Hand-over note, visit to the dealer who supplies small stone yards

They want a CNC bridge saw for granite and marble: straight cuts and stepped profiles, made in parallel passes. No mitres and no turning head; pieces are turned by hand. They would take 60 a year.

**Stone.** Slabs up to 2.8 x 1.8 m, cut right through at up to 80 mm thick. Blocks for profiling up to 500 mm high. Up to 2,000 kg on the machine. Slabs arrive standing on edge, and the yards have no safe way to lift one flat, so the saw has to take them as they come.

**Blade.** They stock 400 mm diamond blades with a 50 mm bore. Their supplier asks for 20 to 30 m/s at the rim, and gives 1.5 kN of push through the blade's centre and 470 N along the rim. At that push the blade shouldn't shift more than 0.5 mm. Traverse along the cut: 6 m/min or more.

**Site.** A bay 7.0 m wide, 5.0 m deep and 3.8 m high, with an ordinary flat floor. Nobody will pay for foundations or masonry. The crane lifts 5 t. Supply is 380 V, three-phase, 50 Hz, with 21 kW to spare. The water main gives 25 L/min through G1/2. Everything near the blade gets wet and gritty, all day. Emergency stops to ISO 13850.

**Price.** It has to cost us no more than 25,000 dollars to make, or the dealer goes elsewhere.

**Our side.** We are steel fabricators with a small machine shop. Nothing longer than about 1 m goes on our mill, and there is no gantry mill within reach at this price. Two fitters do the assembly.

The designer's answer:

**What the stone asks for**

1. *Loads.* The rim force needs 470 N x 0.2 m = 94 Nm at the blade. At 25 m/s that is about 12 kW, so the main motor is 15 kW. The head must also hold 1.5 kN in any direction, and the table 2,000 kg.

2. *Travel.* The table is 3,200 x 2,000 mm, which leaves a margin over the largest slab. The blade's rim has to come down into the timber and rise well clear of a 500 mm block. The slide therefore travels 715 mm between buffers, from 25 mm under the table's top to 690 mm over it.

**Walls without foundations**

3. *The head moves and the stone stands still.* A travelling table would have to reverse about 2.6 t at each pass; the head weighs about 0.97 t. A moving table would also drag its loading gear along.

4. *One welded frame.* Masonry walls are ruled out, and two loose steel walls would have to be aligned on every floor. Two base beams and four ties join both walls into one weldment, 5,400 mm over the posts. The price is a wide load on the road, since the walls are 3,130 mm long.

5. *Girder.* It is a 300 mm square box of 10 mm plate, on rails 5,250 mm apart. With I = 1.63 x 10^8 mm4, a 970 kg head bends it by F L^3 / 48 E I = 0.84 mm. A 200 mm box would sag 3 mm.

**Straight ways without a long mill**

6. *Cast seats.* Gantry milling would break the price. The rail beams and girder are welded and straightened, and steel-filled epoxy is then cast under rails and racks against a ground master. Beds are nominally 4 mm thick and may come out at 1.5 to 6.5 mm, which takes up the bow of the weldment. Each rail beam stands on 14 M20 studs in 34 mm slots, so it slides 7 mm each way to suit the bridge. Of the steel structure, only short pieces are milled or ground, such as truck shoes, carriage and slide plates.

**Three axes in slurry**

7. *Bridge and carriage.* Both run on size 35 ball rails and are driven by module 3 racks with 24-tooth pinions. A 60:1 worm motor gives the bridge 370 Nm / 0.036 m = 10.3 kN; a 40:1 unit gives the carriage 7.7 kN. The cut and rolling drag ask for less than 2 kN. One cross shaft turns both bridge pinions, so neither side can run ahead as two separate motors might. Pleated bellows cover rails and racks.

8. *Slide.* Four 70 mm chromed columns run in flanged bronze bushes with wipers and oil-fed sleeves. They bear spray better than open ball rails beside the blade. A Tr40x7 screw gives 2 pi x 40 Nm x 0.31 / 0.007 m = 11 kN, against 6.5 kN of slide and 1.5 kN of cut. At 31% efficiency it locks itself. It stands behind the bridge, 770 mm further back than the blade, so the cut racks the cage with 1.5 x 0.77 = 1.2 kNm. A 35 mm head plate carries that back to the screw.

**Depth from a small blade**

9. *Belt drive.* A 15 kW motor on the blade's axis has a 335 mm cowl and would leave 200 - 167 = 33 mm of cut. The motor goes on top of the slide, and four XPB belts run down to the spindle. Hood boss, pulley and guard stay within 100 mm of the axis, so the blade cuts 100 mm deep, with its jointed water nozzles turned up for the last few millimetres. Pulleys of 125 and 150 mm turn 1,460 rpm into 1,217 rpm, or 25.5 m/s and 112 Nm.

10. *Spindle.* Two angular contact bearings sit at the blade; a ball bearing at the pulley floats as the shaft warms. The two pedestals are bonded to their tube on a ground mandrel, because a weld would pull the bores out of line.

**Taking slabs on edge**

11. *Tilting table.* It turns 85 degrees about the front beam, so a slab is set on two folding stops and laid down. A flat table with a vacuum lifter would need a lifter in every yard. With about 600 kg of table, lifting off takes 2,600 x 9.81 x 0.835 m = 21.3 kNm. Two 80 mm rams at 160 bar on a 161 mm lever give 25.9 kNm. Each then pushes with 66 kN, which puts 66,000 / 2,513 = 26 MPa of shear into a 40 mm pin. Load-holding valves keep the table up if a hose fails.

12. *Timber top.* There are 24 pine slats, meant to be cut and renewed. Their screws are sunk 30 mm, while the blade's switch trips 10 mm into the wood.

**How it is made at 60 a year**

- Frame, table and girder: sawn box and flat bar and laser-cut plate, welded. No casting patterns to pay for.
- Threads for rails and racks: drilled after welding, since seams shrink the long rows.
- Racks: drawn in one piece, 2.5 and 3.8 m long, which our mill can't take. They have to be split, or a supplier found.
- Covers and cabinet: laser-cut and folded. Hood: stainless sheet with a spun boss.
- Spindle, pinions, bushes and pulleys: turned; the bearing seats are ground.
- Bought: rails, worm motors, screw, rams, power pack, bellows, drag chains, control and pendant case.

**Cables, water and stopping**

Cables and hose climb the right wall, pass one drag chain to the bridge and another to the carriage, and reach the slide in free bows. Water takes 20 L/min to two nozzles, one for each face of the blade. Stop buttons on pendant and cabinet open two contactors through a safety relay, which rearms only by a separate reset. Left to itself, the blade would coast on after a stop, so springs set a 60 Nm brake in the main motor as soon as its power is cut. With 0.26 kg m2 to stop, reckoned at the spindle, 60 x 1.2 / 0.26 = 277 rad/s2 brings the blade to rest in about half a second. Blade and outer flange, at 0.06 kg m2, then pull on the blade nut with at most 0.06 x 277 = 17 Nm; it is tightened with 200 Nm. The table tilts only with the bridge at the rear, the slide up and a key held.

**Order of assembly**

1. Weld, paint and level the frame.
2. Cast the beds, then fit rail beams, rails and racks.
3. Hang the table, and add rams and slats.
4. Bed and bolt the trucks to the girder on a jig, lower it on to its blocks, and slide the rail beams to its gauge.
5. Fit the cross shaft. Clamp the bridge square, then drill the last coupling pin, which phases both pinions.
6. Add the carriage and its floor, then columns, slide plates and screw.
7. Bolt on the spindle, clock the blade to the carriage travel, then ream for its dowels.
8. Fit belts, covers, bellows, chains, cabinet and pendant, and test the stops.

For service, the motor jacks down to change belts, and the Z gear motor comes off while the slide still hangs. The oil tube under the screw nut is emptied twice a year.

**Check against the brief**

- Slabs 2.8 x 1.8 m: met. From switch to switch the blade's plane just covers the table's 2,000 mm. A slab laid down from the stops starts at the table's front edge, which leaves about 200 mm behind it.
- Cut through 80 mm: met; 100 mm less 10 mm in the timber leaves 90 mm.
- Blocks 500 mm high: met; the rim rises to 675 mm over the table.
- 2,000 kg, and slabs taken on edge: rams hold, with 25.9 against 21.3 kNm. So do the pins: 33 kN x 30.5 mm bends them with 160 MPa, and C45 yields at 305 MPa. The slab stops and their welds have yet to be worked out; the table frame and the base beams' walls are to be tested under full load.
- 400 mm blade with 50 mm bore: met. Rim speed: met, 25.5 m/s (20 to 30).
- Supplier's cutting forces: met by the drives, 112 Nm against 94 Nm.
- Traverse: met, 132 mm/s or 7.9 m/min (6).
- Blade shift of 0.5 mm: missed. The estimate at midspan is 0.31 mm sideways and 0.58 mm upward, still to be tested. A screw nearer the blade would rack the cage less, so it has to move ahead of the bridge before release, though nearer the spray; room for it and the new shift have to be worked out. As drawn, finishing passes need a lighter push.
- Bay: met; about 6.1 m wide (6.8 m with the cabinet door open), 4.3 m deep with the pendant swung out, and 3.3 m high (7.0 x 5.0 x 3.8).
- No foundations: met; twelve feet carry about 5 kN each on average, stone included. Mass: met, estimated at 4.1 t for a 5 t crane.
- Supply: met at the supplier's cutting forces. With belts at 95% and the motor at about 89%, 12 kW at the rim draws 12 / (0.95 x 0.89) = 14 kW. The three feed motors add less than 5 kW, and the 2.2 kW pump rests while the saw cuts: about 19 kW of 21.
- Water: met, 20 L/min of 25. Wear in grit: to be tested.
- ISO 13850: designed for, to be tested.
- 25,000 dollars: not costed. Cast beds, worm motors and stock sections serve it, but bought parts and shop hours have to be priced.
- 60 a year with two fitters: not shown. It leaves them under a week for each machine; the assembly hours have to be worked out.

A weak spot that stays open: the girder's sag, 0.84 mm at midspan, shows partly as depth in a long profile. The dealer has to be asked what error he allows; the control may have to correct the depth along the girder.

Another has to be put right before release:

- The hinge is low and unguarded, and the stop keepers come down to 10 mm above the floor, so nobody may stand at the front beam while the table moves. A light curtain across the front has to stop the table through the safety relay; its place, clear of slab, stops, pendant and operator, yet far enough ahead that the table stands before anyone reaches it, has to be worked out.

The model doesn't have these changes yet: its screw still stands behind the bridge, and it lacks the light curtain.

design.py (build123d, millimetres) builds the pieces and their assembly, and ends with product, the parts list, where each made piece names the folder of its shop programs. Its other words: bodies: what moves as one, the first standing still; joins: how the copies of a body hold; joints: a tree, each at 0 in the pose drawn; stops: copies that meet at the end of a range; loops: pins that close a linkage; couples: gears, screws, belts and cables; cables: drawn only; order: each copy with the way it comes from, and how far; show: about six seconds of the product at work; comes_out: pulls right out; slings: cloth or cord fast to two bodies; carries: the load of its use; yearly: how many are made in a year; spec: the ratings, loads, sizes and flows of such a product; drives: what moves each axis; tools: tool points with their payload; unit: two parts of one bought reducer or screw. Part 1 of 6:

FILE: design.py
import math
from contextlib import contextmanager

from build123d import *


# The origin lies on the floor, midway between the walls, in the front face of the front beam.
X, Y, Z = Vector(1, 0, 0), Vector(0, 1, 0), Vector(0, 0, 1)
SIDES, SIDE_NAMES = (-1, 1), {-1: "left", 1: "right"}
ON_BASE = (Align.CENTER, Align.CENTER, Align.MIN)

# Threads and standard parts
PITCH = {4: 0.7, 5: 0.8, 6: 1, 8: 1.25, 10: 1.5, 12: 1.75, 16: 2, 18: 1, 20: 2.5}  # M18 is the fine thread of the switches
CLEAR = {4: 4.5, 5: 5.5, 6: 6.6, 8: 9, 10: 11, 12: 13.5, 16: 17.5, 20: 22}
CAP_HEAD = {4: (7, 3), 5: (8.5, 4), 6: (10, 5), 8: (13, 6), 10: (16, 8), 12: (18, 10)}  # ISO 4762: head, key
BUTTON_HEAD = {4: (7.6, 2.2, 2.5), 5: (9.5, 2.75, 3), 6: (10.5, 3.3, 4), 8: (14, 4.4, 5)}  # ISO 7380: head, height, key
HEXAGON = {5: (8, 3.5, 4.7), 6: (10, 4, 5.2), 10: (16, 6.4, 8.4), 12: (18, 7.5, 10.8), 16: (24, 10, 14.8), 20: (30, 12.5, 18)}  # ISO 4017 and 4032: flats, head, nut
KEYS = {8: (7, 4, 3.3), 10: (8, 5, 3.3), 12: (8, 5, 3.3), 14: (9, 5.5, 3.8)}  # DIN 6885 by width: height, depth in shaft, in hub
NYLOC_H, THIN_NUT_H, WASHER = {10: 11.4, 12: 14.4}, 10, (10.5, 20, 2)  # ISO 7040, ISO 4035 M20, ISO 7089 M10
HEAVY_WASHER = (21, 44, 8)  # DIN 7349 M20
LARGE_WASHER = (6.4, 18, 1.6)  # ISO 7093 M6
WEDGE_WASHERS = {12: (13, 25.4, 3.4), 16: (17, 25.4, 3.4), 20: (21.4, 30.7, 3.4)}  # DIN 25201
CLINCH = {4: (5.4, 7.9, 2), 5: (6.4, 8.7, 2)}  # self-clinching nuts: hole, body, height
SMALL_GROMMET, LARGE_GROMMET, LUG = (14, 8, 2), (50, 44, 3), (22, 1, 6)  # hole, bore, sheet; reach, tongue, barrel
SWITCH_L, SWITCH_TAIL, SWITCH_GAP, SWITCH_NUT = 70, 10, 4, (18, 24, 4)  # M18 flush switches, which sense steel at 8
PLAY, LIGHT_PRESS, PRESS, SEAL_GRIP = 0.06, 0.04, 0.08, 0.2
K5, N7 = 0.01, -0.02  # bearing seats on shafts and in aluminium
SEAT, SEAT_CUTTER = 1, 20  # seats are milled that deep into plate
DOWEL, DOWEL_DEPTH, DOWEL_PILOT = 10, 22, 6  # only the outer piece has a pilot hole until both are set true and reamed together
GROUND, BLOCK_SEAT = 0.5, 106  # the blocks' seats are ground that deep and wide into the jig-welded trucks and carriage
# Rail beams and girder are too long for the mill, so their seats are beds of steel-filled epoxy, cast after welding against a ground master.
# A bed comes out 1.5 to 6.5 thick, and so takes up the bow and twist of its weldment
BED, RAIL_BED_W = 4, 44
NIPPLE, GREASE_WAY, OIL_LINE = (8, 5.5, 8), 6.8, 4  # DIN 71412: thread, its length, tapped depth

# Base and walls; a box section is (width, height, wall)
WALL_X, WALL_H, WALL_Y, WALL_L = 2600, 1460, 1235, 3130
POST, POST_YS = (200, 150, 5), (75, 865, 1655, 2325)
BEAM, BEAM_Z, BEAM_YS = (150, 200, 6), 195, (POST_YS[0], POST_YS[2])
SILL, WALL_TOP = (100, 200, 4), (200, 100, 6)
TIE = SILL  # as high as the base beams, so that it pulls on their flanges
BEAM_WEB_T, BEAM_WEB_PLAY, BEAM_WEB_SNIPE = 12, 1, 12  # a diaphragm inside the base beam backs each hinge ear and ram ear
SPAN = 2 * WALL_X - POST[0]
BEAM_LOW, BEAM_TOP, POST_TOP = BEAM_Z - BEAM[1] / 2, BEAM_Z + BEAM[1] / 2, WALL_H - WALL_TOP[1]
BAYS = [b - a - POST[1] for a, b in zip(POST_YS, POST_YS[1:])]
FOOT_T, TOE, FOOT_X, FOOT_RIB_X = 12, 70, 710, 62
TIE_XS = (-1400, -FOOT_X, FOOT_X, 1400)  # from the table's centre
GUSSET_L, CAP_T, SHEET_T, SHEET_RECESS = 404, 4, 3, 15
WING, WING_W, WING_T = (390, POST_TOP - BEAM_TOP), 170, 4
SHELF, SHELF_L, SHELF_Z, SHELF_YS, SHELF_HOLES = (60, 30), 330, 240, (290, 1060, 1200, 1500, 1900), (190, 300)
SHELF_EARTH_X = 245

# Rail beams on their studs; x counts outward from the wall's centre
RAIL_Z, FLANGE_W, TOP_FLANGE_T, LOW_FLANGE_T, WEB = 1690, 180, 15, 15, (60, 140, 5)
FLANGE_TOP = RAIL_Z - BED
FLANGE_Z = FLANGE_TOP - TOP_FLANGE_T
WEB_Z = FLANGE_Z - WEB[1]
RAIL_BEAM_Z, RAIL_END_T = WEB_Z - LOW_FLANGE_T, 10
RAIL_BEAM_L = WALL_L - 2 * RAIL_END_T
STUD_X, STUD_PITCH, STUD_ROWS, STUD_FOOT, STUD_H = 60, 450, 7, (40, 20), 110
STUD_SLOT = (34, 26)  # each beam slides 7 each way to the bridge's gauge, and the studs may stray 3 along it
RAIL, BLOCK, BLOCK_HOLES = (34, 29), (100, 113, 48), (82, 62)  # size 35 ball guide with flanged blocks
RAIL_PITCH, Y_RAIL_X, Y_RAIL_L, X_RAIL_L = 80, 25, 2800, 4240
MODULE, TEETH, RACK, BACKLASH, RACK_HOLE, RACK_PITCH = 3, 24, 30, 0.2, 11, 400
TOOTH, PINION_R = math.pi * MODULE, MODULE * TEETH / 2
Y_RACK_X, Y_RACK_TEETH, X_RACK_TEETH, STRIP = -65, 270, 400, (20, 25)
STRIP_X, Y_SWITCH_X = Y_RACK_X + (RACK + STRIP[0]) / 2, 88
DOG, BUFFER, RAIL_STOP_L, STOP_POST_L, STOP_Z = (20, 30, 65), 30, 125, 162, 45
BRIDGE_DOG, DOG_OVERHANG = (50, 45, 65), 15
Y_BELLOWS, BELLOWS_FRAME_T, Y_BELLOWS_HOLE = (300, 95), 5, (100, 87)
Y_PLEATS, Y_PLEAT = 39, 33  # number, depth; they close within rail stop and pressed buffer
X_PLEATS, X_PLEAT = 50, 45
STIFFENER_T, STIFFENER_PLEATS, STIFFENER_PLAY, STIFFENER_FORK = 1.5, 4, 1, (30, 10)  # of the X bellows, in every fourth pleat
RAIL_LEDGE = ((Y_BELLOWS[0] - FLANGE_W) / 2, 4)  # the bellows' legs slide on it, below the trucks' plates
RAIL_LEDGE_LAP = 4  # it laps under the top flange as far as the ribs, so that the trucks clear it on the thinnest bed

# Table
TABLE_X, TABLE_Y, TABLE_L, TABLE_W, TABLE_Z = -90, 790, 3200, 2000, 345
RUNNER, SLAT, SLAT_PITCH, SLAT_PAIRS, SLAT_RECESS = (80, 100, 6), (120, 60), 269, 12, 30
SLAT_STRIP_T = 5
RUNNER_PITCH, TABLE_TOP = (TABLE_W - RUNNER[0]) / 3, TABLE_Z + RUNNER[1] + SLAT_STRIP_T + SLAT[1]
HINGE_X, HINGE, TILT = 960, Vector(0, -45, 215), 85
BEAM_ENDS = (-SPAN / 2, TABLE_X - HINGE_X, TABLE_X + HINGE_X, SPAN / 2)  # the base beams are butt-welded between the ears and ground flush
HINGE_JOIST, JOIST_X = (*RUNNER[:2], 10), 320
RAM_FOOT, RAM_EYE = Vector(0, 1520, 110), Vector(0, TABLE_Y - RUNNER_PITCH / 2, 290)
RAM_L, RAM_STROKE, BARREL_L, PISTON_L = (RAM_EYE - RAM_FOOT).length, 700, 930, 58  # 52 of the stroke is left with the table on its rests
RAM_OUT = (HINGE + (RAM_EYE - HINGE).rotate(Axis.X, TILT) - RAM_FOOT).length - RAM_L  # the pistons meet their glands at full tilt
TABLE_SWITCH, SWITCH_BRACKET, SWITCH_BRACKET_Z = (TABLE_X + 1200, 1755), (50, 10), 272  # under the table's rear edge
PIN_D, FORK, EAR_T, HINGE_ARM_T, HINGE_BUSH_D = 40, RUNNER[0], 20, 70, 48
SLAB_STOP_X, SLAB_STOP_Z, FLAP_R, FLAP_L, FLAP_T, KEEPER_T, KEEPER_COVER_T = 767, 391, 38, 240, 25, 27, 25
FLAP_TURN, FLAP_PIN, PIN_L = 100, (20, 50), FORK + 2 * EAR_T + 0.3
FLAP_WASHER = (20.4, 40, 1.5, KEEPER_T - FLAP_T)  # disc spring DIN 2093 B 40 as fitted: 2.65 high when free, so it presses with 2 kN

# Bridge and trucks; y counts from the bridge's centre
BRIDGE_Y, BRIDGE_Z, BRIDGE, BRIDGE_T, BRIDGE_L, BRIDGE_FLANGE_T = 1355, 1845, 300, 10, 4840, 16
BRIDGE_TOP, BRIDGE_LOW = BRIDGE_Z + BRIDGE / 2, BRIDGE_Z - BRIDGE / 2
DIAPHRAGMS, DIAPHRAGM_PITCH, DUCT_D, DUCT_Z = 7, 620, 150, 1870
PAD_W, PAD_T, X_RAIL_ZS = 50, 12, (1750, 1965)
X_SEAT_H, FLANGE_BED = PAD_T + BED, ((-205, 185), (1720, 2070))
BRIDGE_BOLTS = [(-180, 1800), (-180, 1890), (-30, 2025), (100, 2025), (172, 1880), (172, 1960)]
BRIDGE_DOWELS = [(-180, 1980), (50, 2045)]
X_BELLOWS_Y, X_BELLOWS_TOP, X_BELLOWS_EARS, X_BELLOWS_EAR_Z = -246, 2112, (40, 120), 2125
TRUCK_Y, TRUCK_L, TRUCK_XS, TRUCK_T, TRUCK_ZS, TRUCK_BEVEL = 10, 730, (-160, 135), 15, (1715, 2078), 30
SHOE_Y, SHOE_L, SHOE_T, TRUCK_END_T, TRUCK_END_ZS, COVER_T, COVER_SCREW_Y = 300, 118, 20, 6, (1725, 1800), 2, 250
TRUCK_WEB_Y, TRUCK_WEB_T, TRUCK_WEB_ZS, TRUCK_WINDOW, TRUCK_WINDOW_Z = 140, 10, (1815, 2070), (150, 110), 1945
SHOE_Z, TRUCK_NIPPLES = RAIL_Z + BLOCK[2] - GROUND, [(-40, 1728), (40, 1728)]
LASER_ARM, LASER_Z, LASER_DIP, LASER_LEAD_AT = (10, 140, 40), 1820, 35, (-290, 1880)
SHAFT_D, SHAFT_Y, SHAFT_Z = 35, 210, RAIL_Z + RACK - MODULE + PINION_R
STUB_X, STUB_L, SHORT_STUB_L, COUPLING, COUPLING_PIN = 2290, 626, 490, (60, 90), 24
PILLOW_XS, PILLOW_BOLTS, FLANGE_PCD, HUB = (-2380, -790, 790, 2380), 127, 130, (56, 20)
PILLOW_H = 47.6  # UCP207
PILLOW_SEAT, PILLOW_PAD_L, PILLOW_PAD_T = SHAFT_Y - BRIDGE / 2 - PILLOW_H, 170, 10  # a laminated shim fills the rest, and is peeled until the shaft runs true
X_STOP, LEDGE, LEDGE_Y, LEDGE_SCREW_Y, LEDGE_PITCH = (-90, 2035), (100, 20, 3), -208, -125, 900
LEDGE_Z, LEDGE_PAD_D = BRIDGE_LOW - LEDGE[1], 25  # the ledge hangs on pads, lip up, as a trough for the bellows' feet
TOP_GUIDE, TOP_GUIDE_L, TOP_GUIDE_Y, TOP_GUIDE_SCREW_Y = (30, 50, 4), 4760, 80, 97  # carries the bellows' top leg, and passes under the carriage
ANGLE_HOLE = 9  # in ledge and guide, under large washers: takes up the stray of their long rows of M6 threads
BEACON_AT, BEACON_HOLES = (-2645, -155), 116
TRUCK_BOX_AT, DUCT_EXIT = (-200, 1960), (-145, 1935)  # junction box, and the slot from bridge to chain

# Carriage; x counts from the head's centre
HEAD_X, CARRIAGE_W, CARRIAGE_ZS, CARRIAGE_T, DECK_Z, CARRIAGE_REAR = 60, 820, (1630, 2175), 20, 2115, 268
BLOCK_Y = -BRIDGE / 2 - X_SEAT_H - BLOCK[2]
INSIDE_Y = BLOCK_Y + GROUND  # the face's inner side
FACE_Y, DECK_TOP, FLOOR_TOP = INSIDE_Y - CARRIAGE_T, DECK_Z + CARRIAGE_T, CARRIAGE_ZS[0] + CARRIAGE_T
X_BLOCK_X, TONGUE_W, TONGUE_YS, CHEEK_T, HEEL_W, FLOOR_BOLT_XS = 180, 430, (-350, 387), 15, 700, (-100, 0, 100)
OIL_HOLE, X_SWITCH, DEPTH_SWITCH_Z, OIL_PUMP_AT = (350, 1875), (385, 2050), 1905, (283, 145)
OIL_TEE, OIL_TEE_X, SWITCH_PLATE = (24, 16), 387, (40, 50, 3)
DISTRIBUTOR, DISTRIBUTOR_AT, DISTRIBUTOR_HOLES, SLEEVE_PORT = (24, 150, 22), (300, -70), 132, (100, 2010)
X_SWITCH_Y = -BRIDGE / 2 - DOG_OVERHANG - SWITCH_GAP
X_PINION_X, X_PINION_Z, STOOL, X_SHAFT_D = -310, BRIDGE_TOP + X_SEAT_H + 1, (140, 127), 28
STOOL_NOSE, STOOL_LIP, FEED_COLLAR, PINION_WASHER = 90, (62, 4), 42, (48, 4)
COLUMN_D, COLUMN_X, COLUMN_YS, COLUMN_SEAT = 70, 150, (-295, 335), 5
COLUMN_GROUND = COLUMN_D - 0.1  # its chrome adds 0.02, which leaves 0.08 of play
BUSH_D, BUSH_L, BUSH_FLANGE, BUSH_SCREWS, WIPER, SLEEVE = 80, 70, (104, 12), 92, (78, 6), (89, 4)
SLEEVE_CORD, SLEEVE_GAP, SLEEVE_SCREW_Z = 4, 3, DECK_Z - 25  # an O-ring under each sleeve and a set screw in it
Z_BUFFERS, Z_STOPS = [(0, COLUMN_YS[0]), (65, COLUMN_YS[1])], [(65, COLUMN_YS[0]), (-65, COLUMN_YS[1])]
Z_STOP_H = BUFFER - 4  # two steel bolts stop the slide once the buffers have given 4
Z_SWITCH_AT, Z_SWITCH_H = (TONGUE_W / 2 + SWITCH_GAP, 255), BUFFER + 15  # the slide's plates pass the switches' faces, and trip them 15 before the buffers
SWITCH_ANGLE, SWITCH_ANGLE_X, SWITCH_ANGLE_HOLES = (32, 52, 62, 3), 235, (22, 42)  # width, foot, height, sheet
CARRIAGE_BOX_AT, LEAD_HOLE_X = (0, 2070), 330
SCREW_AT, SCREW_D, SCREW_LEAD, SCREW_L, NUT_PCD = (-260, COLUMN_YS[1]), 40, 7, 865, 78  # Tr40x7
NUT_BODY, NUT_TAIL, SCREW_TUBE_L = (63, 64), (58, 12), 750  # the tail is threaded M58x1.5
VENT_D, VENT_DROP = 6, 25  # under the tube's mouth, lets out the air and spare oil that the screw displaces

# Slide
Z_RANGE, SLIDE_T, HEAD_PLATE_T, SLIDE_REAR = (-565, 150), 25, 35, 392
HEAD_PLATE_Z, SOLE_TOP = DECK_TOP + BUFFER - Z_RANGE[0], CARRIAGE_ZS[0] - BUFFER - Z_RANGE[1]
SLIDE_TOP, SOLE_Z, COLUMN_L = HEAD_PLATE_Z + HEAD_PLATE_T, SOLE_TOP - SLIDE_T, HEAD_PLATE_Z - SOLE_TOP + 2 * COLUMN_SEAT
THRUST_HOUSING, THRUST_BEARING, SCREW_END, SCREW_SEAL = (120, 82), (30, 46, 55, 17), (25, 242), (40, 50, 7)  # 32006 bearings
HOUSING_PCD, HOUSING_TURN, HOUSING_SINK = 98, 25, (14, 9)  # the housing's own screws, sunk under the reducer
MOTOR_Z, MOTOR_H, MOTOR_Y, MOTOR_FEET, MOTOR_FOOT_Y, MOTOR_SHAFT = 2985, 160, 376, 254, 108, (42, 110)  # IEC frame 160L
MOTOR_PLATE_T, JACK_X, JACK_YS, JACK_L, TAKE_UP = 20, 190, (20, 215), 160, 30  # the motor goes that far down to fit belts, and up as they stretch
PULLEY_Y, PULLEY_W, MOTOR_PULLEY_D, SPINDLE_PULLEY_D = 405, 82, 125, 150  # pitch circles
BELTS, BELT_PITCH, BELT, GROOVE = 4, 19, (14, 13), (3.5, 17.5, 17)  # cogged XPB section: pitch width, height; ISO 4183 groove SPB for pulleys to 190: over the pitch circle, depth, half angle
GUARD_T, BAND_T, GUARD_R, GUARD_DEPTH, GUARD_STUD_ZS, GUARD_SCREW_X = 3, 1.5, 85, 118, (1550, 2100, 2650), 60
GUARD_WING, WING_BOX_AT, WING_HOLE = [(140, 2555), (345, 2555), (362, 2610), (150, 2995)], (280, 2605), (255, 2675)
COVER_W, COVER_YS, COVER_CREASE, COVER_SCREW_YS = 460, (-240, -355, -380), 130, (-325, -270)
NAME_PLATE, NAME_PLATE_Z, NAME_PLATE_HOLES = (290, 272, 1.5), 2334, (240, 248)
ROD_D, ROD_AT, ROD_TOP, ROD_DOG_ZS, ROD_ARM_T, ROD_ARM_XS = 20, (282, COLUMN_YS[0]), 2890, (1847, 2052), 20, (192, 216)
DEPTH_DOG = (36, 50)
DEPTH_SWITCH_Y = ROD_AT[1] + DEPTH_DOG[0] / 2 + SWITCH_GAP

# Spindle; y counts from the bridge's centre
SPINDLE_Z, BLADE_Y, BLADE_D, BLADE_BORE, BLADE_CORE, KERF, SEGMENTS = 1250, -435, 400, 50, 2.6, 3.6, 28
BLADE_FLANGE, FLANGE_SHOULDER_Y, BLADE_NUT, NOSE_Y = (160, 18), -406, (42, 2, 65, 22), -485
INNER_FLANGE_L = FLANGE_SHOULDER_Y - BLADE_Y - BLADE_CORE / 2
SPINDLE_BEARING, SPINDLE_D, SEAL, LOCKNUT = (60, 81, 95, 18), 68, (55, 72, 8), (80, 13)  # 7012 and 6012
PEDESTAL_Y, PEDESTAL_L, PEDESTAL_D, PEDESTAL_FOOT, PEDESTAL_BOLT_X = 372, 88, 140, (144, 28), 35
BEARING_DEPTH, THROAT, CAP, CAP_PCD, SPINDLE_TUBE, BEARING_FLOAT = 57, 88, (135, 20), 115, (102, 6), 1.5
TUBE_SEAT, BOND_GAP = (101, 20), 0.2  # the tube's ground ends are bonded into the pedestals
CAP_GAP, CAP_CORD = 0.8, 2  # the front cap stands off its pedestal, so that it nips the bearings; an O-ring shuts the gap
CAP_SPIGOT = BEARING_DEPTH - 2 * SPINDLE_BEARING[3] + CAP_GAP
CAP_LIP, FLANGE_HUB, LABYRINTH_GAP = (80, 11), 90, 0.5  # the flange's hub turns round the cap's lip
SHOULDER_YS = (BEARING_DEPTH - PEDESTAL_Y, PEDESTAL_Y - CAP_SPIGOT - BEARING_FLOAT - SPINDLE_BEARING[3])
HOOD_Y, HOOD_BACK_T, HOOD_T, HOOD_DEPTH = -PEDESTAL_Y - CAP_GAP - CAP[1], 3, 2, 97
HOOD = [(-440, -65), (-440, 100), (-180, 368), (210, 368), (378, 130), (378, -65)]
HOOD_STUDS = [(-415, -20), (-415, 85), (-165, 340), (195, 340), (352, 115)]
HOOD_FRONT_Y = HOOD_Y - HOOD_BACK_T - HOOD_DEPTH
BOSS_R, BOSS_H, BOSS_RING_R, HOOD_RIB_ANGLE, HOOD_RIB_R = 95, 48, 157, 33, 368
BOSS_PROFILE, BOSS_T, BOSS_BEND, BOSS_LAND_R = [(0, 0), (BOSS_R - 14, 0), (BOSS_R, BOSS_H)], 1.5, 6, BOSS_R + 4
SKIRT_T, SKIRT_HOLES, SKIRT_Z, FRONT_SKIRT_X = 3, 60, -50, -385
VALVE_ZS, TEE, NOZZLE_DROOP, FIBRE_AT, SENSOR_HOLES = (-15, 25), (400, -54), 8, (-330, 0), 40

# Worm gear motors: centre distance, body (length, behind and ahead of the output, thickness), mounting face to centre,
# output bore, key, bolt circle, thread, its depth, spigot, motor (diameter, length)
Y_DRIVE = dict(offset=90, body=(208, 103, 135, 140), reach=111, bore=SHAFT_D, key=10, pcd=FLANGE_PCD, thread=10, tapped=18, spigot=110, motor=(175, 350))
X_DRIVE = dict(offset=-75, body=(172, 86, 119, 120), reach=60, bore=X_SHAFT_D, key=8, pcd=115, thread=8, tapped=14, spigot=95, motor=(164, 285))
Z_DRIVE = dict(offset=63, body=(144, 72, 102, 112), reach=56, bore=SCREW_END[0], key=8, pcd=95, thread=8, tapped=14, spigot=80, motor=(156, 290))
ENCODER, ENCODER_EARS, ENCODER_TURN = (76, 26), 48, 30

# Drag chains: width, height, link, bend radius, lower run, upper run, its rise in degrees
X_CHAIN, X_CHAIN_AT = dict(w=90, h=55, link=62, r=130, low=905, high=1060, rise=8), Vector(-1310, 206, 1990)  # at the left buffer the bend lies between flange and carriage
Y_CHAIN, Y_CHAIN_AT = dict(w=125, h=55, link=80, r=180, low=480, high=780, rise=0), Vector(2842, 330, 1540)
CHAIN_END, CHAIN_WALL, TRAY_T, CHAIN_SHELF_T, CHAIN_POST = 50, 6, 2.5, 8, (40, 80, 3)
Y_TRAY, Y_TRAY_YS, TRAY_ARM, TRAY_ARM_YS = (165, 105), (-60, 900), (50, 50, 3), (230, 660)
X_TRAY, X_TRAY_XS = (112, 25), (-2295, -345)

# Pendant and its arm
ARM_AT, ARM_SWING, ARM_REACH, ARM_ZS, ARM_TUBE = (WALL_X, -200), 25, (350, 845), (1290, 1820), (60, 44, 3)
ELBOW, ELBOW_LEG, ELBOW_SOCKET, SOCKET_SCREW, ARM_PAD, ARM_BOLTS = (72, 56), 100, 45, 20, (104, 12), 80
ARM_RANGE, PENDANT_RANGE = (0, 90), (-30, 30)  # the stops keep the arm out of the Y chain's lane, and the pendant out of the hood's reach
SWIVEL_STOP, ELBOW_COLLAR = (6, 5, 30, 24), 2  # stop pin: diameter, height, radius in base and coupler
PENDANT, PENDANT_TOP, PENDANT_CORNER, COUPLER_H = (465, 130, 350), 1485, 36, 80
PANEL, PANEL_RECESS, PANEL_HOLES = (390, 270, 3), 8, (372, 250)
CONTROLLER, CONTROLLER_Z, METER, METER_X, BUTTON_XS, BUTTON_Z = (346, 160), 42, (88, 38), -110, (-17, 49, 124), -85

# Cabinet; its origin is the lower front corner of its back
CABINET_AT, CABINET, CABINET_T, CABINET_LIP = Vector(2740, 250, SHELF_Z), (246, 850, 600), 2, 28
LOUVRE, LOUVRE_X, LOUVRE_Z, LOUVRE_PITCH, LOUVRES = (80, 14, 6), 122, 415, 24, 5
FAN, FAN_AT, FAN_BORE, FAN_HOLES = 130, (120, 330), 110, 105
OUTLET_AT = (100, 480)
GLAND_AT, GLAND_HOLE, SPARE_HOLES, SPARE_HOLE = (121, 141), 40.5, [(124, 67), (153, 67)], 16.5  # M40 and M16 glands
DOOR_SCREW_Y, DOOR_SCREW_Z, DOOR_STOP_AT, MAINS_AT, ENTRY_AT = 80, 13, (120, 500), (45, 690), (40, 730)
DOOR_RESET_AT = (190, 500)
GASKET, DOOR_SPACER, DOOR_EARTH, CHASSIS_EARTH = (10, 3), (5.3, 9, 2), (640, 330), (110, 52)  # hinges and spacers leave the foam 2 of its 3
DOOR_X = CABINET[0] + DOOR_SPACER[2]
DOOR_AXIS, DOOR_HINGE_ZS, DOOR_SWING = (223, 857), (90, 510), 90
LEAF, LEAF_HOLES, KNUCKLE = (45, 50, 5), (30, 28), (12, 26, 6)  # reach, height, thickness; from the axis, apart; diameter, middle length, pin
CHASSIS, CHASSIS_X, CHASSIS_HOLES, DIN_ZS, DIN_L = (780, 536, 2), 17, (740, 500), (95, 220), 700
INVERTER, INVERTER_YS, INVERTER_Z, STARTER, STARTER_AT = (140, 90, 170), (190, 295, 400), 440, (170, 140, 220), (535, 435)
MODULES = {"Isolator": (70, 80, 75), "Breaker": (54, 85, 72), "Contactor": (55, 85, 100), "Power supply": (40, 125, 110),
           "Safety relay": (23, 100, 115), "PLC": (120, 90, 80), "Terminal strip": (560, 50, 45)}  # width, height, depth
MODULE_ROW = ["PLC", "Safety relay", "Power supply", "Breaker", "Breaker", "Breaker", "Breaker", "Contactor", "Contactor", "Contactor", "Isolator"]
PACK_MOTOR = (178, 1240, 837)  # diameter, y, z

# Travels, from the pose as drawn to the buffers; the Y and X switches trip about 35 sooner, and the Z switches 15, with the blade 10 deep in the timber
Y_REACH = (RAIL_BEAM_L - TRUCK_L) / 2 - RAIL_STOP_L - BUFFER
X_REACH = (BRIDGE_L - CARRIAGE_W) / 2 - STOP_POST_L - BUFFER
Y_RANGE = [WALL_Y - BRIDGE_Y - TRUCK_Y + s * Y_REACH for s in SIDES]
X_RANGE = [s * X_REACH - HEAD_X for s in SIDES]


def both(size):
    return -size / 2, size / 2


def row(count, pitch):
    return [(k - (count - 1) / 2) * pitch for k in range(count)]


def corners(a, b):
    return [(u * a / 2, v * b / 2) for u in SIDES for v in SIDES]


def bolt_circle(pcd):
    return corners(pcd / math.sqrt(2), pcd / math.sqrt(2))


def polar(r, degrees):
    return r * math.cos(math.radians(degrees)), r * math.sin(math.radians(degrees))


def rail_holes(length):
    return row(int((length - 40) // RAIL_PITCH) + 1, RAIL_PITCH)


def rack_holes(teeth):
    return row(int((teeth * TOOTH - 60) // RACK_PITCH) + 1, RACK_PITCH)


STUDS = [(s * STUD_X, y) for y in row(STUD_ROWS, STUD_PITCH) for s in SIDES]
SLAT_XS = [x + s * (SLAT[0] + 1) / 2 for x in row(SLAT_PAIRS, SLAT_PITCH) for s in SIDES]
COLUMNS = [(s * COLUMN_X, y) for y in COLUMN_YS for s in SIDES]
JACKS = [(s * JACK_X, y) for y in JACK_YS for s in SIDES]
MOTOR_BOLTS = [(x, MOTOR_Y - MOTOR_FOOT_Y - MOTOR_FEET / 2 + y) for x, y in corners(MOTOR_FEET, MOTOR_FEET)]
PEDESTAL_BOLTS = corners(2 * PEDESTAL_BOLT_X, 2 * PEDESTAL_Y - PEDESTAL_L)
PEDESTAL_DOWELS = [(0, y) for y in both(2 * PEDESTAL_Y - PEDESTAL_L)]
X_BLOCKS = [(s * X_BLOCK_X, z) for z in X_RAIL_ZS for s in SIDES]
NUT_BOLTS = [polar(NUT_PCD / 2, a) for a in range(0, 360, 90)]
HOUSING_BOLTS = [polar(HOUSING_PCD / 2, HOUSING_TURN + a) for a in range(0, 360, 90)]
LEDGE_XS = row(6, LEDGE_PITCH)
X_RACK_X = X_PINION_X + math.remainder(HEAD_X, TOOTH)  # a gap of the rack lies at the pinion
X_RACK_Y = -PINION_R + MODULE - RACK  # the rack's back
JUNCTION, JUNCTION_HOLES = (90, 50, 30), 76


# ---------------------------------------------------------------- features

def aim(at, way, x=None):
    """A place whose z points along way."""
    return Location(Plane(Vector(at), x_dir=x, z_dir=way))


def block(xs, ys, zs, mode=Mode.ADD):
    with Locations(tuple(sum(span) / 2 for span in (xs, ys, zs))):
        Box(*(abs(b - a) for a, b in (xs, ys, zs)), mode=mode)


def bosses(d, spots, way, length, mode=Mode.ADD):
    with Locations(*[aim(spot, way) for spot in spots]):
        Cylinder(d / 2, length, align=ON_BASE, mode=mode)


def holes(d, spots, way, depth):
    bosses(d, spots, way, depth, Mode.SUBTRACT)


def blind_threads(d, spots, way, depth):
    """Tapped to depth, drilled three pitches deeper."""
    core, drilled = d - PITCH[d], depth + 3 * PITCH[d]
    holes(d, spots, way, depth)
    holes(core, spots, way, drilled)
    with Locations(*[aim(Vector(spot) + way * drilled, way) for spot in spots]):
        Cone(core / 2, 0, 0.3 * core, align=ON_BASE, mode=Mode.SUBTRACT)


def blind_holes(d, spots, way, depth):
    holes(d, spots, way, depth)
    with Locations(*[aim(Vector(spot) + way * depth, way) for spot in spots]):
        Cone(d / 2, 0, 0.3 * d, align=ON_BASE, mode=Mode.SUBTRACT)


def grease_way(spot, way, depth):
    """Tapped for a nipple, and drilled on to depth."""
    holes(NIPPLE[0], [spot], way, NIPPLE[2])
    blind_holes(GREASE_WAY, [spot], way, depth)


def clinch_holes(name, t):
    for d, spots, way in CLINCHED[name]:
        holes(CLINCH[d][0], spots, -way, t)


def outline(points):
    """A polygon; a third number rounds that corner."""
    with BuildSketch() as sketch:
        Polygon(*[p[:2] for p in points], align=None)
        for u, v, radius in (p for p in points if len(p) == 3):
            fillet(sketch.vertices().sort_by_distance((u, v, 0))[0], radius)
    return sketch.sketch


def mirrored(half):
    """A symmetric outline from its right half."""
    return half + [(-p[0], *p[1:]) for p in reversed(half)]


def box_section(w, h, wall):
    with BuildSketch() as sketch:
        RectangleRounded(w, h, 2 * wall)
        RectangleRounded(w - 2 * wall, h - 2 * wall, wall, mode=Mode.SUBTRACT)
    return sketch.sketch


def folded(path, t, radius=None):
    """The section of a bent sheet: path is one face, the metal lies on its left, radius is the inner one."""
    path, radius, near, far = [Vector(p) for p in path], radius or t, [], []
    ways = [(b - a).normalized() for a, b in zip(path, path[1:])]
    for point, before, after in zip(path, ways[:1] + ways, ways + ways[-1:]):
        other, turn = point + Z.cross(before + after) * (t / (1 + before.dot(after))), before.cross(after).Z
        radii = [(radius + t,), (radius,)][::1 if turn > 0 else -1] if abs(turn) > 1e-6 else [(), ()]
        near.append((point.X, point.Y, *radii[0]))
        far.append((other.X, other.Y, *radii[1]))
    return outline(near + far[::-1])


def turned(points, axis=Axis.Z):
    """Revolves a profile of (diameter, length, chamfer) about Z or Y."""
    with BuildSketch(Plane.XZ if axis == Axis.Z else Plane.XY) as sketch:
        Polygon(*[(p[0] / 2, p[1]) for p in points], align=None)
        for d, along, size in (p for p in points if len(p) == 3):
            chamfer(sketch.vertices().sort_by_distance((d / 2, along, 0))[0], size)
    revolve(sketch.sketch, axis)


def hexagon(flats, z, height, mode=Mode.ADD):
    with BuildSketch(Plane.XY.offset(z)) as sketch:
        RegularPolygon(flats / 2, 6, major_radius=False)
    extrude(sketch.sketch, height, mode=mode)


def key_seat(d, width, length, at, way, up):
    """A round-ended keyway about at, in a shaft of d that runs along way."""
    with BuildSketch(Plane(Vector(at) + up * (d / 2 - KEYS[width][1]), x_dir=way, z_dir=up)) as sketch:
        SlotOverall(length, width)
    extrude(sketch.sketch, width, mode=Mode.SUBTRACT)


def hub_keyway(d, width, span):
    """A keyway toward +X in a bore along Z."""
    block((0, d / 2 + KEYS[width][2]), both(width), span, Mode.SUBTRACT)


def make_box_tube(section, length, plane=Plane.XY):
    with BuildPart() as part:
        extrude(plane * box_section(*section), length)
    return part.part


def make_bar(w, length, h):
    with BuildPart() as part:
        Box(w, length, h, align=ON_BASE)
    return part.part


def make_ring(bore, d, width):
    with BuildPart() as part:
        Cylinder(d / 2, width, align=ON_BASE)
        Hole(bore / 2)
    return part.part


ALONG_X, ALONG_Y = Plane.YZ, Plane((0, 0, 0), x_dir=X, z_dir=Y)


# ---------------------------------------------------------------- base and walls

def make_foot():
    with BuildPart() as part:
        w, rear = POST[0] / 2 + 6, POST[1] / 2
        extrude(outline(mirrored([(w, rear + 8, 6), (w, -rear, 6), (FOOT_RIB_X + 16, -rear - TOE, 10)])), FOOT_T)
        with BuildSketch():  # an open slot for an M20 floor anchor
            with Locations((0, -rear - TOE)):
                SlotCenterToCenter(TOE, CLEAR[20], rotation=90)
        extrude(amount=FOOT_T, mode=Mode.SUBTRACT)
    return part.part


def make_foot_rib():
    with BuildPart() as part:
        extrude(Plane.YZ * outline([(0, 0), (0, 76), (-12, 76), (6 - TOE, 12), (6 - TOE, 0)]), 4, both=True)
    return part.part


def make_post():
    return make_box_tube(POST, POST_TOP - FOOT_T)


def make_leg():
    return make_box_tube(POST, BEAM_LOW - FOOT_T)


def make_left_base_beam():
    return make_box_tube(BEAM, BEAM_ENDS[1] - BEAM_ENDS[0], ALONG_X)


def make_base_beam():
    return make_box_tube(BEAM, BEAM_ENDS[2] - BEAM_ENDS[1], ALONG_X)


def make_right_base_beam():
    return make_box_tube(BEAM, BEAM_ENDS[3] - BEAM_ENDS[2], ALONG_X)


def make_beam_diaphragm():
    """Leads an ear's pull into all four walls of the beam."""
    with BuildPart() as part:
        with BuildSketch(Plane.YZ) as sketch:
            Rectangle(*[size - 2 * BEAM[2] - BEAM_WEB_PLAY for size in BEAM[:2]])
            chamfer(sketch.vertices(), BEAM_WEB_SNIPE)
        extrude(amount=BEAM_WEB_T / 2, both=True)
    return part.part


def make_base_tie():
    return make_box_tube(TIE, BEAM_YS[1] - BEAM_YS[0] - BEAM[0], ALONG_Y)


def make_long_sill():
    return make_box_tube(SILL, BAYS[0], ALONG_Y)


def make_short_sill():
    return make_box_tube(SILL, BAYS[2], ALONG_Y)


def make_gusset():
    """A length of the base beam's tube, mitred to a triangle."""
    with BuildPart() as part:
        extrude(ALONG_X * box_section(BEAM[1], BEAM[0], BEAM[2]), GUSSET_L, both=True)
        apex = (BEAM[1] - GUSSET_L) / 2
        extrude(outline([(0, apex), (GUSSET_L, apex + GUSSET_L), (-GUSSET_L, apex + GUSSET_L)]), BEAM[0], both=True, mode=Mode.INTERSECT)
    return part.part


def make_wide_wall_sheet():
    return make_bar(SHEET_T, BAYS[0], POST_TOP - BEAM_TOP)


def make_narrow_wall_sheet():
    return make_bar(SHEET_T, BAYS[2], POST_TOP - BEAM_TOP)


def make_wall_top():
    return make_box_tube(WALL_TOP, WALL_L - 2 * CAP_T, ALONG_Y)


def make_wall_cap():
    with BuildPart() as part:
        with BuildSketch(Plane.XZ):
            RectangleRounded(*WALL_TOP[:2], 2 * WALL_TOP[2])
        extrude(amount=CAP_T / 2, both=True)
    return part.part


def make_wing_cheek():
    """A side of the bracket under the wall's rear overhang."""
    with BuildPart() as part:
        extrude(Plane.YZ * outline([(0, 0), WING, (0, WING[1])]), WING_T / 2, both=True)
    return part.part


def make_wing_back():
    """Closes the bracket's slope; its ends stop short of post and beam."""
    return make_bar(WING_W - 2 * WING_T, WING_T, round(math.hypot(*WING)) - 20)


def make_shelf_arm():
    with BuildPart() as part:
        block((0, SHELF_L), both(SHELF[0]), (-SHELF[1], 0))
        holes(8, [(x, 0) for x in SHELF_HOLES], -Z, SHELF[1])
        holes(6, [(SHELF_EARTH_X, 0)], -Z, SHELF[1])
    return part.part


def make_tray_arm():
    return make_box_tube(TRAY_ARM, Y_CHAIN_AT.X + 20 - WALL_X - STUD_X, ALONG_X)


def make_chain_tray(name, size, span):
    """A channel along X, to which the chain's fixed end is screwed."""
    with BuildPart() as part:
        w, h = size
        extrude(ALONG_X.offset(span[0]) * folded([(-w / 2, h), (-w / 2, 0), (w / 2, 0), (w / 2, h)], TRAY_T), span[1] - span[0])
        clinch_holes(name, TRAY_T)
    return part.part


def make_wall_tray():
    return make_chain_tray("Wall tray", Y_TRAY, [y - Y_CHAIN_AT.Y for y in Y_TRAY_YS])


def make_arm_pad():
    with BuildPart() as part:
        with BuildSketch():
            RectangleRounded(ARM_PAD[0], ARM_PAD[0], 8)
        extrude(amount=ARM_PAD[1])
        holes(8, corners(ARM_BOLTS, ARM_BOLTS), Z, ARM_PAD[1])
    return part.part


def make_switch_bracket():
    with BuildPart() as part:
        Box(SWITCH_BRACKET[0], *SWITCH_BRACKET, align=ON_BASE)
        Hole(9)
    return part.part


def make_levelling_stud():
    with BuildPart() as part:
        d, h = STUD_FOOT
        turned([(0, 0), (d, 0, 1), (d, h, 1), (20, h), (20, STUD_H, 1.5), (0, STUD_H)])
    return part.part


# ---------------------------------------------------------------- rail beams

def make_low_flange():
    with BuildPart() as part:
        Box(FLANGE_W, RAIL_BEAM_L, LOW_FLANGE_T, align=ON_BASE)
        with BuildSketch():
            with Locations(*STUDS):
                SlotOverall(*STUD_SLOT)
        extrude(amount=LOW_FLANGE_T, mode=Mode.SUBTRACT)
    return part.part


def make_rail_web():
    return make_box_tube(WEB, RAIL_BEAM_L, ALONG_Y)


def make_top_flange():
    """Stays as rolled. The welded beam is stress-relieved and straightened before the beds of rail and rack are cast on it."""
    with BuildPart() as part:
        Box(FLANGE_W, RAIL_BEAM_L, TOP_FLANGE_T, align=ON_BASE)
        holes(8, [(Y_RAIL_X, y) for y in rail_holes(Y_RAIL_L)], Z, TOP_FLANGE_T)
    return part.part

def make_rail_ledge():
    return make_bar(RAIL_LEDGE[0], RAIL_BEAM_L, RAIL_LEDGE[1])


def make_rail_rib():
    with BuildPart() as part:
        w, h, snipe = (FLANGE_W - WEB[0]) / 2 - RAIL_LEDGE_LAP, WEB[1], 12
        extrude(Plane.XZ * outline([(snipe, 0), (w, 0), (w, h), (snipe, h), (0, h - snipe), (0, snipe)]), 4, both=True)
    return part.part


def make_rail_end():
    with BuildPart() as part:
        block(both(FLANGE_W), (-RAIL_END_T, 0), (RAIL_BEAM_Z - RAIL_Z, 0))
    return part.part


def make_rail_head():
    """Stands on the rail end, and holds bellows and buffer."""
    with BuildPart() as part:
        w, h = Y_BELLOWS
        extrude(Plane.XZ * outline(mirrored([(w / 2, 0, 3), (w / 2, h, 3)])), RAIL_END_T)
        holes(CLEAR[5], [(s * Y_BELLOWS_HOLE[0], 0, Y_BELLOWS_HOLE[1]) for s in SIDES], -Y, RAIL_END_T)
    return part.part


def make_rack_strip():
    with BuildPart() as part:
        w, h = STRIP
        Box(w, round(Y_RACK_TEETH * TOOTH), h, align=ON_BASE)
        holes(8, [(-w / 2, y, BED + RACK_HOLE) for y in rack_holes(Y_RACK_TEETH)], X, w)
    return part.part


def make_bed(length, width, xs=()):
    """Along X; plugs keep the screws' holes open while it is cast."""
    with BuildPart() as part:
        Box(length, width, BED, align=ON_BASE)
        if xs:
            holes(CLEAR[8], [(x, 0) for x in xs], Z, BED)
    return part.part


def make_buffer_post(length):
    """Leaves room for the folded bellows."""
    with BuildPart() as part:
        Cylinder(BUFFER / 2, length, align=ON_BASE)
        blind_threads(8, [(0, 0, length)], -Z, 20)
    return part.part


def make_rail_stop():
    return make_buffer_post(RAIL_STOP_L)


def make_stop_post():
    return make_buffer_post(STOP_POST_L)


def make_limit_dog():
    return make_bar(*DOG)


def make_bridge_dog():
    return make_bar(*BRIDGE_DOG)


def make_rack(teeth):
    """Along X, teeth up, a gap in the middle."""
    lean = math.tan(math.radians(20))
    tip, root = (TOOTH + 2 * BACKLASH) / 4 + MODULE * lean, (TOOTH + 2 * BACKLASH) / 4 - 1.25 * MODULE * lean
    half, floor = round(teeth * TOOTH) / 2, RACK - 2.25 * MODULE
    gaps = [(x + u, v) for x in row(teeth - 1, TOOTH) for u, v in ((-tip, RACK), (-root, floor), (root, floor), (tip, RACK))]
    with BuildPart() as part:
        extrude(Plane.XZ * outline([(-half, 0), (-half, RACK), *gaps, (half, RACK), (half, 0)]), RACK / 2, both=True)
        holes(CLEAR[8], [(x, -RACK / 2, RACK_HOLE) for x in rack_holes(teeth)], Y, RACK)
    return part.part


def make_y_rack():
    return make_rack(Y_RACK_TEETH)


def make_x_rack():
    return make_rack(X_RACK_TEETH)


# ---------------------------------------------------------------- table

def mitred_runner(length):
    extrude(ALONG_X * box_section(*RUNNER), length / 2, both=True)
    w = RUNNER[0]
    extrude(outline(mirrored([(length / 2 + w / 2, -w), (length / 2 - 1.5 * w, w)])), RUNNER[1], both=True, mode=Mode.INTERSECT)


def make_table_edge():
    with BuildPart() as part:
        mitred_runner(TABLE_L)
        holes(6, [(x, 0, RUNNER[1] / 2) for x in SLAT_XS], -Z, RUNNER[2])
    return part.part


def make_table_side():
    with BuildPart() as part:
        mitred_runner(TABLE_W)
    return part.part


def make_table_runner():
    return make_box_tube(RUNNER, TABLE_L - 2 * RUNNER[0], ALONG_X)


def make_table_joist():
    return make_box_tube(RUNNER, RUNNER_PITCH - RUNNER[0], ALONG_Y)


def make_hinge_joist():
    """Carries a ram's thrust straight to the hinge."""
    return make_box_tube(HINGE_JOIST, RUNNER_PITCH - RUNNER[0], ALONG_Y)


def make_slat_strip():
    """Lifts the slats off a runner, so that the water drains from under them."""
    with BuildPart() as part:
        Box(TABLE_L, RUNNER[0], SLAT_STRIP_T, align=ON_BASE)
        holes(CLEAR[6], [(x, 0) for x in SLAT_XS], Z, SLAT_STRIP_T)
    return part.part


def make_slat():
    with BuildPart() as part:
        Box(TABLE_W, *SLAT, align=ON_BASE)
        with Locations(*[(s * 1.5 * RUNNER_PITCH, 0, SLAT[1]) for s in SIDES]):
            CounterBoreHole(CLEAR[6] / 2, 9, SLAT_RECESS)
    return part.part


def make_table_rest():
    return make_bar(RUNNER[0], RUNNER[0], TABLE_Z - BEAM_TOP)


def make_ear(points):
    with BuildPart() as part:
        extrude(Plane.YZ * outline(points), EAR_T / 2, both=True)
        holes(PIN_D, [(-EAR_T / 2, 0, 0)], X, EAR_T)
    return part.part


def make_hinge_ear():
    return make_ear([(-HINGE.Y, -70), (-HINGE.Y, 66), (-42, 36, 30), (-42, -36, 30)])


def make_ram_ear():
    face = BEAM_YS[1] - BEAM[0] / 2 - RAM_FOOT.Y
    return make_ear([(face, -45, 5), (face, 165), (face - 20, 165), (-45, 30, 40), (-45, -45, 40)])


def make_lift_lug():
    """Straddles the runner and lies against the joists on both sides of it."""
    low, w = TABLE_Z - RAM_EYE.Z, RUNNER[0] / 2
    return make_ear(mirrored([(30, -45, 30), (160, low), (160, low + 70), (w, low + 70), (w, low)]))


def make_hinge_arm():
    with BuildPart() as part:
        top = TABLE_Z - HINGE.Z
        extrude(Plane.YZ * outline(mirrored([(40, -40, 38), (40, top - 50, 20), (74, top - 15), (74, top)])), HINGE_ARM_T / 2, both=True)
        holes(HINGE_BUSH_D, [(-HINGE_ARM_T / 2, 0, 0)], X, HINGE_ARM_T)
    return part.part


def make_hinge_bush():
    with BuildPart() as part:
        flange, d, bore = (FORK - HINGE_ARM_T) / 2 - 1.5, HINGE_BUSH_D + PRESS, PIN_D + PRESS  # the bore closes as it is pressed in
        turned([(bore, -30, 0.5), (d, -30, 1), (d, 0), (60, 0), (60, flange, 0.5), (bore, flange, 1)])
    return part.part


PIN_HEAD = (52, 10)


def make_pivot_pin():
    """Grease leaves it in the middle of the fork, between the bushes."""
    d, h = PIN_HEAD
    with BuildPart() as part:
        turned([(0, -PIN_L), (PIN_D - PLAY, -PIN_L, 2), (PIN_D - PLAY, 0), (d, 0), (d, h, 1), (0, h)])
        blind_threads(12, [(0, 0, -PIN_L)], Z, 24)
        grease_way((0, 0, h), -Z, h + PIN_L / 2 + 3)
        holes(4, [(-PIN_D / 2, 0, -PIN_L / 2)], X, PIN_D)
    return part.part


def make_pin_washer():
    return make_ring(CLEAR[12], PIN_HEAD[0], 6)


KEEPER_XS, KEEPER_ZS = (-90, 60), (-FLAP_R - 12, FLAP_R + 4)


def make_stop_keeper():
    """The seat of a slab stop: the flap lies on its floor, and leans past centre on its wall."""
    (back, front), (low, top), r, lean = KEEPER_XS, KEEPER_ZS, FLAP_R + 0.2, math.radians(FLAP_TURN - 90)
    foot, head = (-r / math.cos(lean) - z * math.tan(lean) for z in (-r, top))
    with BuildPart() as part:
        extrude(Plane.XZ * outline([(back, low), (front, low), (front, -r), (foot, -r, 8), (head, top), (back, top)]), KEEPER_T / 2, both=True)
    return part.part


def make_keeper_cover():
    with BuildPart() as part:
        block(KEEPER_XS, both(KEEPER_COVER_T), KEEPER_ZS)
        fillet(part.edges().filter_by(Axis.Y), 4)
        holes(FLAP_PIN[0], [(0, -KEEPER_COVER_T / 2, 0)], Y, KEEPER_COVER_T)
    return part.part


def make_slab_stop():
    with BuildPart() as part:
        with BuildSketch(Plane.XZ):
            add(outline([(0, -FLAP_R), (FLAP_L, -FLAP_R, 8), (FLAP_L, FLAP_R, 8), (0, FLAP_R)]))
            Circle(FLAP_R)
            Circle((FLAP_PIN[0] + 0.25) / 2, mode=Mode.SUBTRACT)
        extrude(amount=FLAP_T / 2, both=True)
    return part.part


# ---------------------------------------------------------------- trucks and bridge

def truck_profile(low, grow=0):
    y, top = TRUCK_L / 2 + grow, TRUCK_ZS[1] - TRUCK_ZS[0] + grow
    bevel = TRUCK_BEVEL + grow * (2 - math.sqrt(2))
    return [(y, low), (y, top - bevel), (y - bevel, top), (bevel - y, top), (-y, top - bevel), (-y, low)]


def truck_spots(points):
    """Points of the bridge's end, on a side plate's face."""
    return [(-TRUCK_T / 2, y - TRUCK_Y, z - TRUCK_ZS[0]) for y, z in points]


def truck_plate(points):
    extrude(Plane.YZ * outline(points), TRUCK_T / 2, both=True)
    holes(DUCT_D, truck_spots([(0, DUCT_Z)]), X, TRUCK_T)
    blind_threads(6, [(0, s * COVER_SCREW_Y, TRUCK_ZS[1] - TRUCK_ZS[0]) for s in SIDES], -Z, 14)


def make_inner_truck_plate():
    with BuildPart() as part:
        truck_plate([(y, z, 5) if z else (y, z) for y, z in truck_profile(0)])
        holes(SHAFT_D + 11, truck_spots([(SHAFT_Y, SHAFT_Z)]), X, TRUCK_T)
        holes(12, truck_spots(BRIDGE_BOLTS), X, TRUCK_T)
        holes(10, truck_spots(BRIDGE_DOWELS), X, TRUCK_T)
        holes(4, truck_spots([(SHAFT_Y + u, SHAFT_Z + v) for u, v in (polar(s * ENCODER_EARS, ENCODER_TURN) for s in SIDES)]), X, TRUCK_T)
        holes(9, truck_spots([LASER_LEAD_AT]), X, TRUCK_T)
    return part.part


def make_outer_truck_plate():
    """The reducer's seat is bored in the welded truck, with a boring bar whose jig stands on the seats of both shoes."""
    with BuildPart() as part:
        y = SHAFT_Y - TRUCK_Y
        lobe = [(y - 110, 0), (y - 70, -38, 10), (y + 70, -38, 10), (y + 110, 0)]
        truck_plate([(y, z, 5) if z else (y, z) for y, z in truck_profile(0)] + lobe)
        holes(Y_DRIVE["spigot"], truck_spots([(SHAFT_Y, SHAFT_Z)]), X, TRUCK_T)
        holes(NIPPLE[0], truck_spots(TRUCK_NIPPLES), X, TRUCK_T)
        holes(CLEAR[10], truck_spots([(SHAFT_Y + u, SHAFT_Z + v) for u, v in bolt_circle(FLANGE_PCD)]), X, TRUCK_T)
        holes(5, truck_spots([(TRUCK_BOX_AT[0] + u, TRUCK_BOX_AT[1]) for u in both(JUNCTION_HOLES)]), X, TRUCK_T)
    return part.part


TRUCK_INSIDE = (TRUCK_XS[0] + TRUCK_T, TRUCK_XS[1] - TRUCK_T)
BEACON_SEAT = Vector(BEACON_AT[0] + WALL_X + sum(TRUCK_XS) / 2, BEACON_AT[1] - TRUCK_Y, TRUCK_ZS[1] - TRUCK_ZS[0])


def make_truck_web():
    """Ties the side plates together, so that both bring the bridge's weight to the shoes."""
    with BuildPart() as part:
        block(TRUCK_INSIDE, both(TRUCK_WEB_T), TRUCK_WEB_ZS)
        with BuildSketch(Plane.XZ):
            with Locations((sum(TRUCK_INSIDE) / 2, TRUCK_WINDOW_Z)):
                RectangleRounded(*TRUCK_WINDOW, 25)
        extrude(amount=TRUCK_WEB_T, both=True, mode=Mode.SUBTRACT)
    return part.part


def make_laser_arm():
    """Its origin lies in the blade's plane, on the laser's face."""
    t, length, h = LASER_ARM
    with BuildPart() as part:
        block((0, t), (-30, length - 30), both(h))
        holes(4, [(0, y, 0) for y in both(SENSOR_HOLES)], X, t)
    return part.part


def make_truck_shoe():
    """Both shoes of the welded truck are ground in one setting, before its ends are stitched on."""
    with BuildPart() as part:
        block(TRUCK_INSIDE, both(SHOE_L), (0, SHOE_T))
        block([Y_RAIL_X + x for x in both(BLOCK_SEAT)], both(SHOE_L), (0, GROUND), Mode.SUBTRACT)
        holes(CLEAR[10], [(Y_RAIL_X + x, y) for x, y in corners(*BLOCK_HOLES)], Z, SHOE_T)
        holes(18, [(Y_SWITCH_X, 0)], Z, SHOE_T)
    return part.part


def make_truck_end():
    with BuildPart() as part:
        block(TRUCK_INSIDE, both(TRUCK_END_T), [z - RAIL_Z for z in TRUCK_END_ZS])
        holes(CLEAR[5], [(s * Y_BELLOWS_HOLE[0], -TRUCK_END_T / 2, Y_BELLOWS_HOLE[1]) for s in SIDES], Y, TRUCK_END_T)
    return part.part


def truck_cover():
    """Wraps both side plates; its origin lies between them."""
    low, w = RAIL_Z + Y_BELLOWS[1] + 3 - TRUCK_ZS[0], TRUCK_XS[1] - TRUCK_XS[0]
    extrude(Plane.YZ * folded(truck_profile(low, COVER_T), COVER_T), w / 2, both=True)
    holes(CLEAR[6], [(x, y, TRUCK_ZS[1] - TRUCK_ZS[0]) for x, y in corners(w - TRUCK_T, 2 * COVER_SCREW_Y)], Z, COVER_T)


def make_right_cover():
    with BuildPart() as part:
        truck_cover()
    return part.part


def make_left_cover():
    with BuildPart() as part:
        truck_cover()
        clinch_holes("Left cover", COVER_T)
        holes(SMALL_GROMMET[0], [BEACON_SEAT], Z, COVER_T)
    return part.part


def make_chain_shelf(chain, ys):
    """Carries a chain's moving end; its origin lies under the two screws."""
    with BuildPart() as part:
        block(both(CHAIN_END + 10), ys, (-CHAIN_SHELF_T, 0))
        holes(5, [(0, y) for x, y, z in chain_screws(chain)[2:]], -Z, CHAIN_SHELF_T)
    return part.part


def make_truck_shelf():
    return make_chain_shelf(Y_CHAIN, (-Y_CHAIN["w"] / 2, Y_CHAIN_AT.X - WALL_X - TRUCK_XS[1]))


def make_bridge_front():
    return make_bar(BRIDGE_L, BRIDGE_T, BRIDGE)


def make_bridge_back():
    with BuildPart() as part:
        Box(BRIDGE_L, BRIDGE_T, BRIDGE, align=ON_BASE)
        with BuildSketch(Plane.XZ):
            with Locations((DUCT_EXIT[0], DUCT_EXIT[1] - BRIDGE_LOW)):
                SlotOverall(260, 60)
        extrude(amount=BRIDGE_T, both=True, mode=Mode.SUBTRACT)
    return part.part


def make_bridge_top():
    with BuildPart() as part:
        Box(BRIDGE_L, BRIDGE - 2 * BRIDGE_T, BRIDGE_T, align=ON_BASE)
        holes(6, [(x, TOP_GUIDE_SCREW_Y) for x in LEDGE_XS], Z, BRIDGE_T)
    return part.part


def make_bridge_floor():
    return make_bar(BRIDGE_L, BRIDGE - 2 * BRIDGE_T, BRIDGE_T)


def make_diaphragm():
    with BuildPart() as part:
        with BuildSketch(Plane.YZ) as sketch:
            Rectangle(BRIDGE - 2 * BRIDGE_T, BRIDGE - 2 * BRIDGE_T)
            chamfer(sketch.vertices(), 20)
            with Locations((0, DUCT_Z - BRIDGE_Z)):
                Circle(DUCT_D / 2, mode=Mode.SUBTRACT)
        extrude(amount=3, both=True)
    return part.part


def make_bridge_flange():
    def spots(points):
        return [(-BRIDGE_FLANGE_T / 2, y, z - BRIDGE_Z) for y, z in points]
    low, top, ear = BRIDGE_LOW - LEDGE[1] - BRIDGE_Z, X_BELLOWS_TOP - BRIDGE_Z, X_BELLOWS_EAR_Z + 12 - BRIDGE_Z
    with BuildPart() as part:
        rim = [(X_BELLOWS_Y, low, 4), (188, low, 4), (188, ear, 20), (20, ear, 8), (0, top, 8), (X_BELLOWS_Y, top, 4)]
        extrude(Plane.YZ * outline(rim), BRIDGE_FLANGE_T / 2, both=True)
        holes(DUCT_D, spots([(0, DUCT_Z)]), X, BRIDGE_FLANGE_T)
        holes(CLEAR[12], spots(BRIDGE_BOLTS), X, BRIDGE_FLANGE_T)
        holes(10, spots(BRIDGE_DOWELS), X, BRIDGE_FLANGE_T)
        holes(5, spots([(y, X_BELLOWS_EAR_Z) for y in X_BELLOWS_EARS]), X, BRIDGE_FLANGE_T)
    return part.part


def make_flange_bed():
    """Cast between girder and truck while both trucks stand square on a setting jig."""
    with BuildPart() as part:
        block(both(BED), *FLANGE_BED)
        for d, spots in ((DUCT_D, [(0, DUCT_Z)]), (CLEAR[12], BRIDGE_BOLTS), (DOWEL, BRIDGE_DOWELS)):
            holes(d, [(-BED / 2, y, z) for y, z in spots], X, BED)
    return part.part


def make_seat_pad(length, width, xs):
    # Stays as rolled. The welded bridge is stress-relieved and straightened; the beds of both rails and the rack are then cast against one master.
    # Drill and tap run on into the plate behind a pad, where their marks aren't drawn
    with BuildPart() as part:
        Box(length, width, PAD_T, align=ON_BASE)
        holes(8, [(x, 0) for x in xs], Z, PAD_T)
    return part.part


def make_rail_pad():
    return make_seat_pad(X_RAIL_L, PAD_W, rail_holes(X_RAIL_L))


def make_rack_pad():
    return make_seat_pad(round(X_RACK_TEETH * TOOTH), RACK, rack_holes(X_RACK_TEETH))


def make_pillow_pad():
    with BuildPart() as part:
        Box(PILLOW_PAD_L, PAD_W, PILLOW_PAD_T, align=ON_BASE)
        holes(12, [(x, 0) for x in both(PILLOW_BOLTS)], Z, PILLOW_PAD_T)
    return part.part


def make_pillow_shim():
    with BuildPart() as part:
        Box(PILLOW_PAD_L, PAD_W, PILLOW_SEAT - PILLOW_PAD_T, align=ON_BASE)
        holes(CLEAR[12], [(x, 0) for x in both(PILLOW_BOLTS)], Z, PILLOW_SEAT)
    return part.part


def make_bridge_tray():
    return make_chain_tray("Bridge tray", X_TRAY, [x - X_CHAIN_AT.X for x in X_TRAY_XS])


def make_bellows_angle(section, length, screw_y):
    w, h, t = section
    with BuildPart() as part:
        extrude(ALONG_X * outline([(0, 0), (w, 0), (w, t), (t, t), (t, h), (0, h)]), length / 2, both=True)
        holes(ANGLE_HOLE, [(x, screw_y) for x in LEDGE_XS], Z, t)
    return part.part


def make_bellows_ledge():
    return make_bellows_angle(LEDGE, BRIDGE_L - 20, LEDGE_SCREW_Y - LEDGE_Y)


def make_bellows_guide():
    return make_bellows_angle(TOP_GUIDE, TOP_GUIDE_L, TOP_GUIDE_SCREW_Y - TOP_GUIDE_Y)
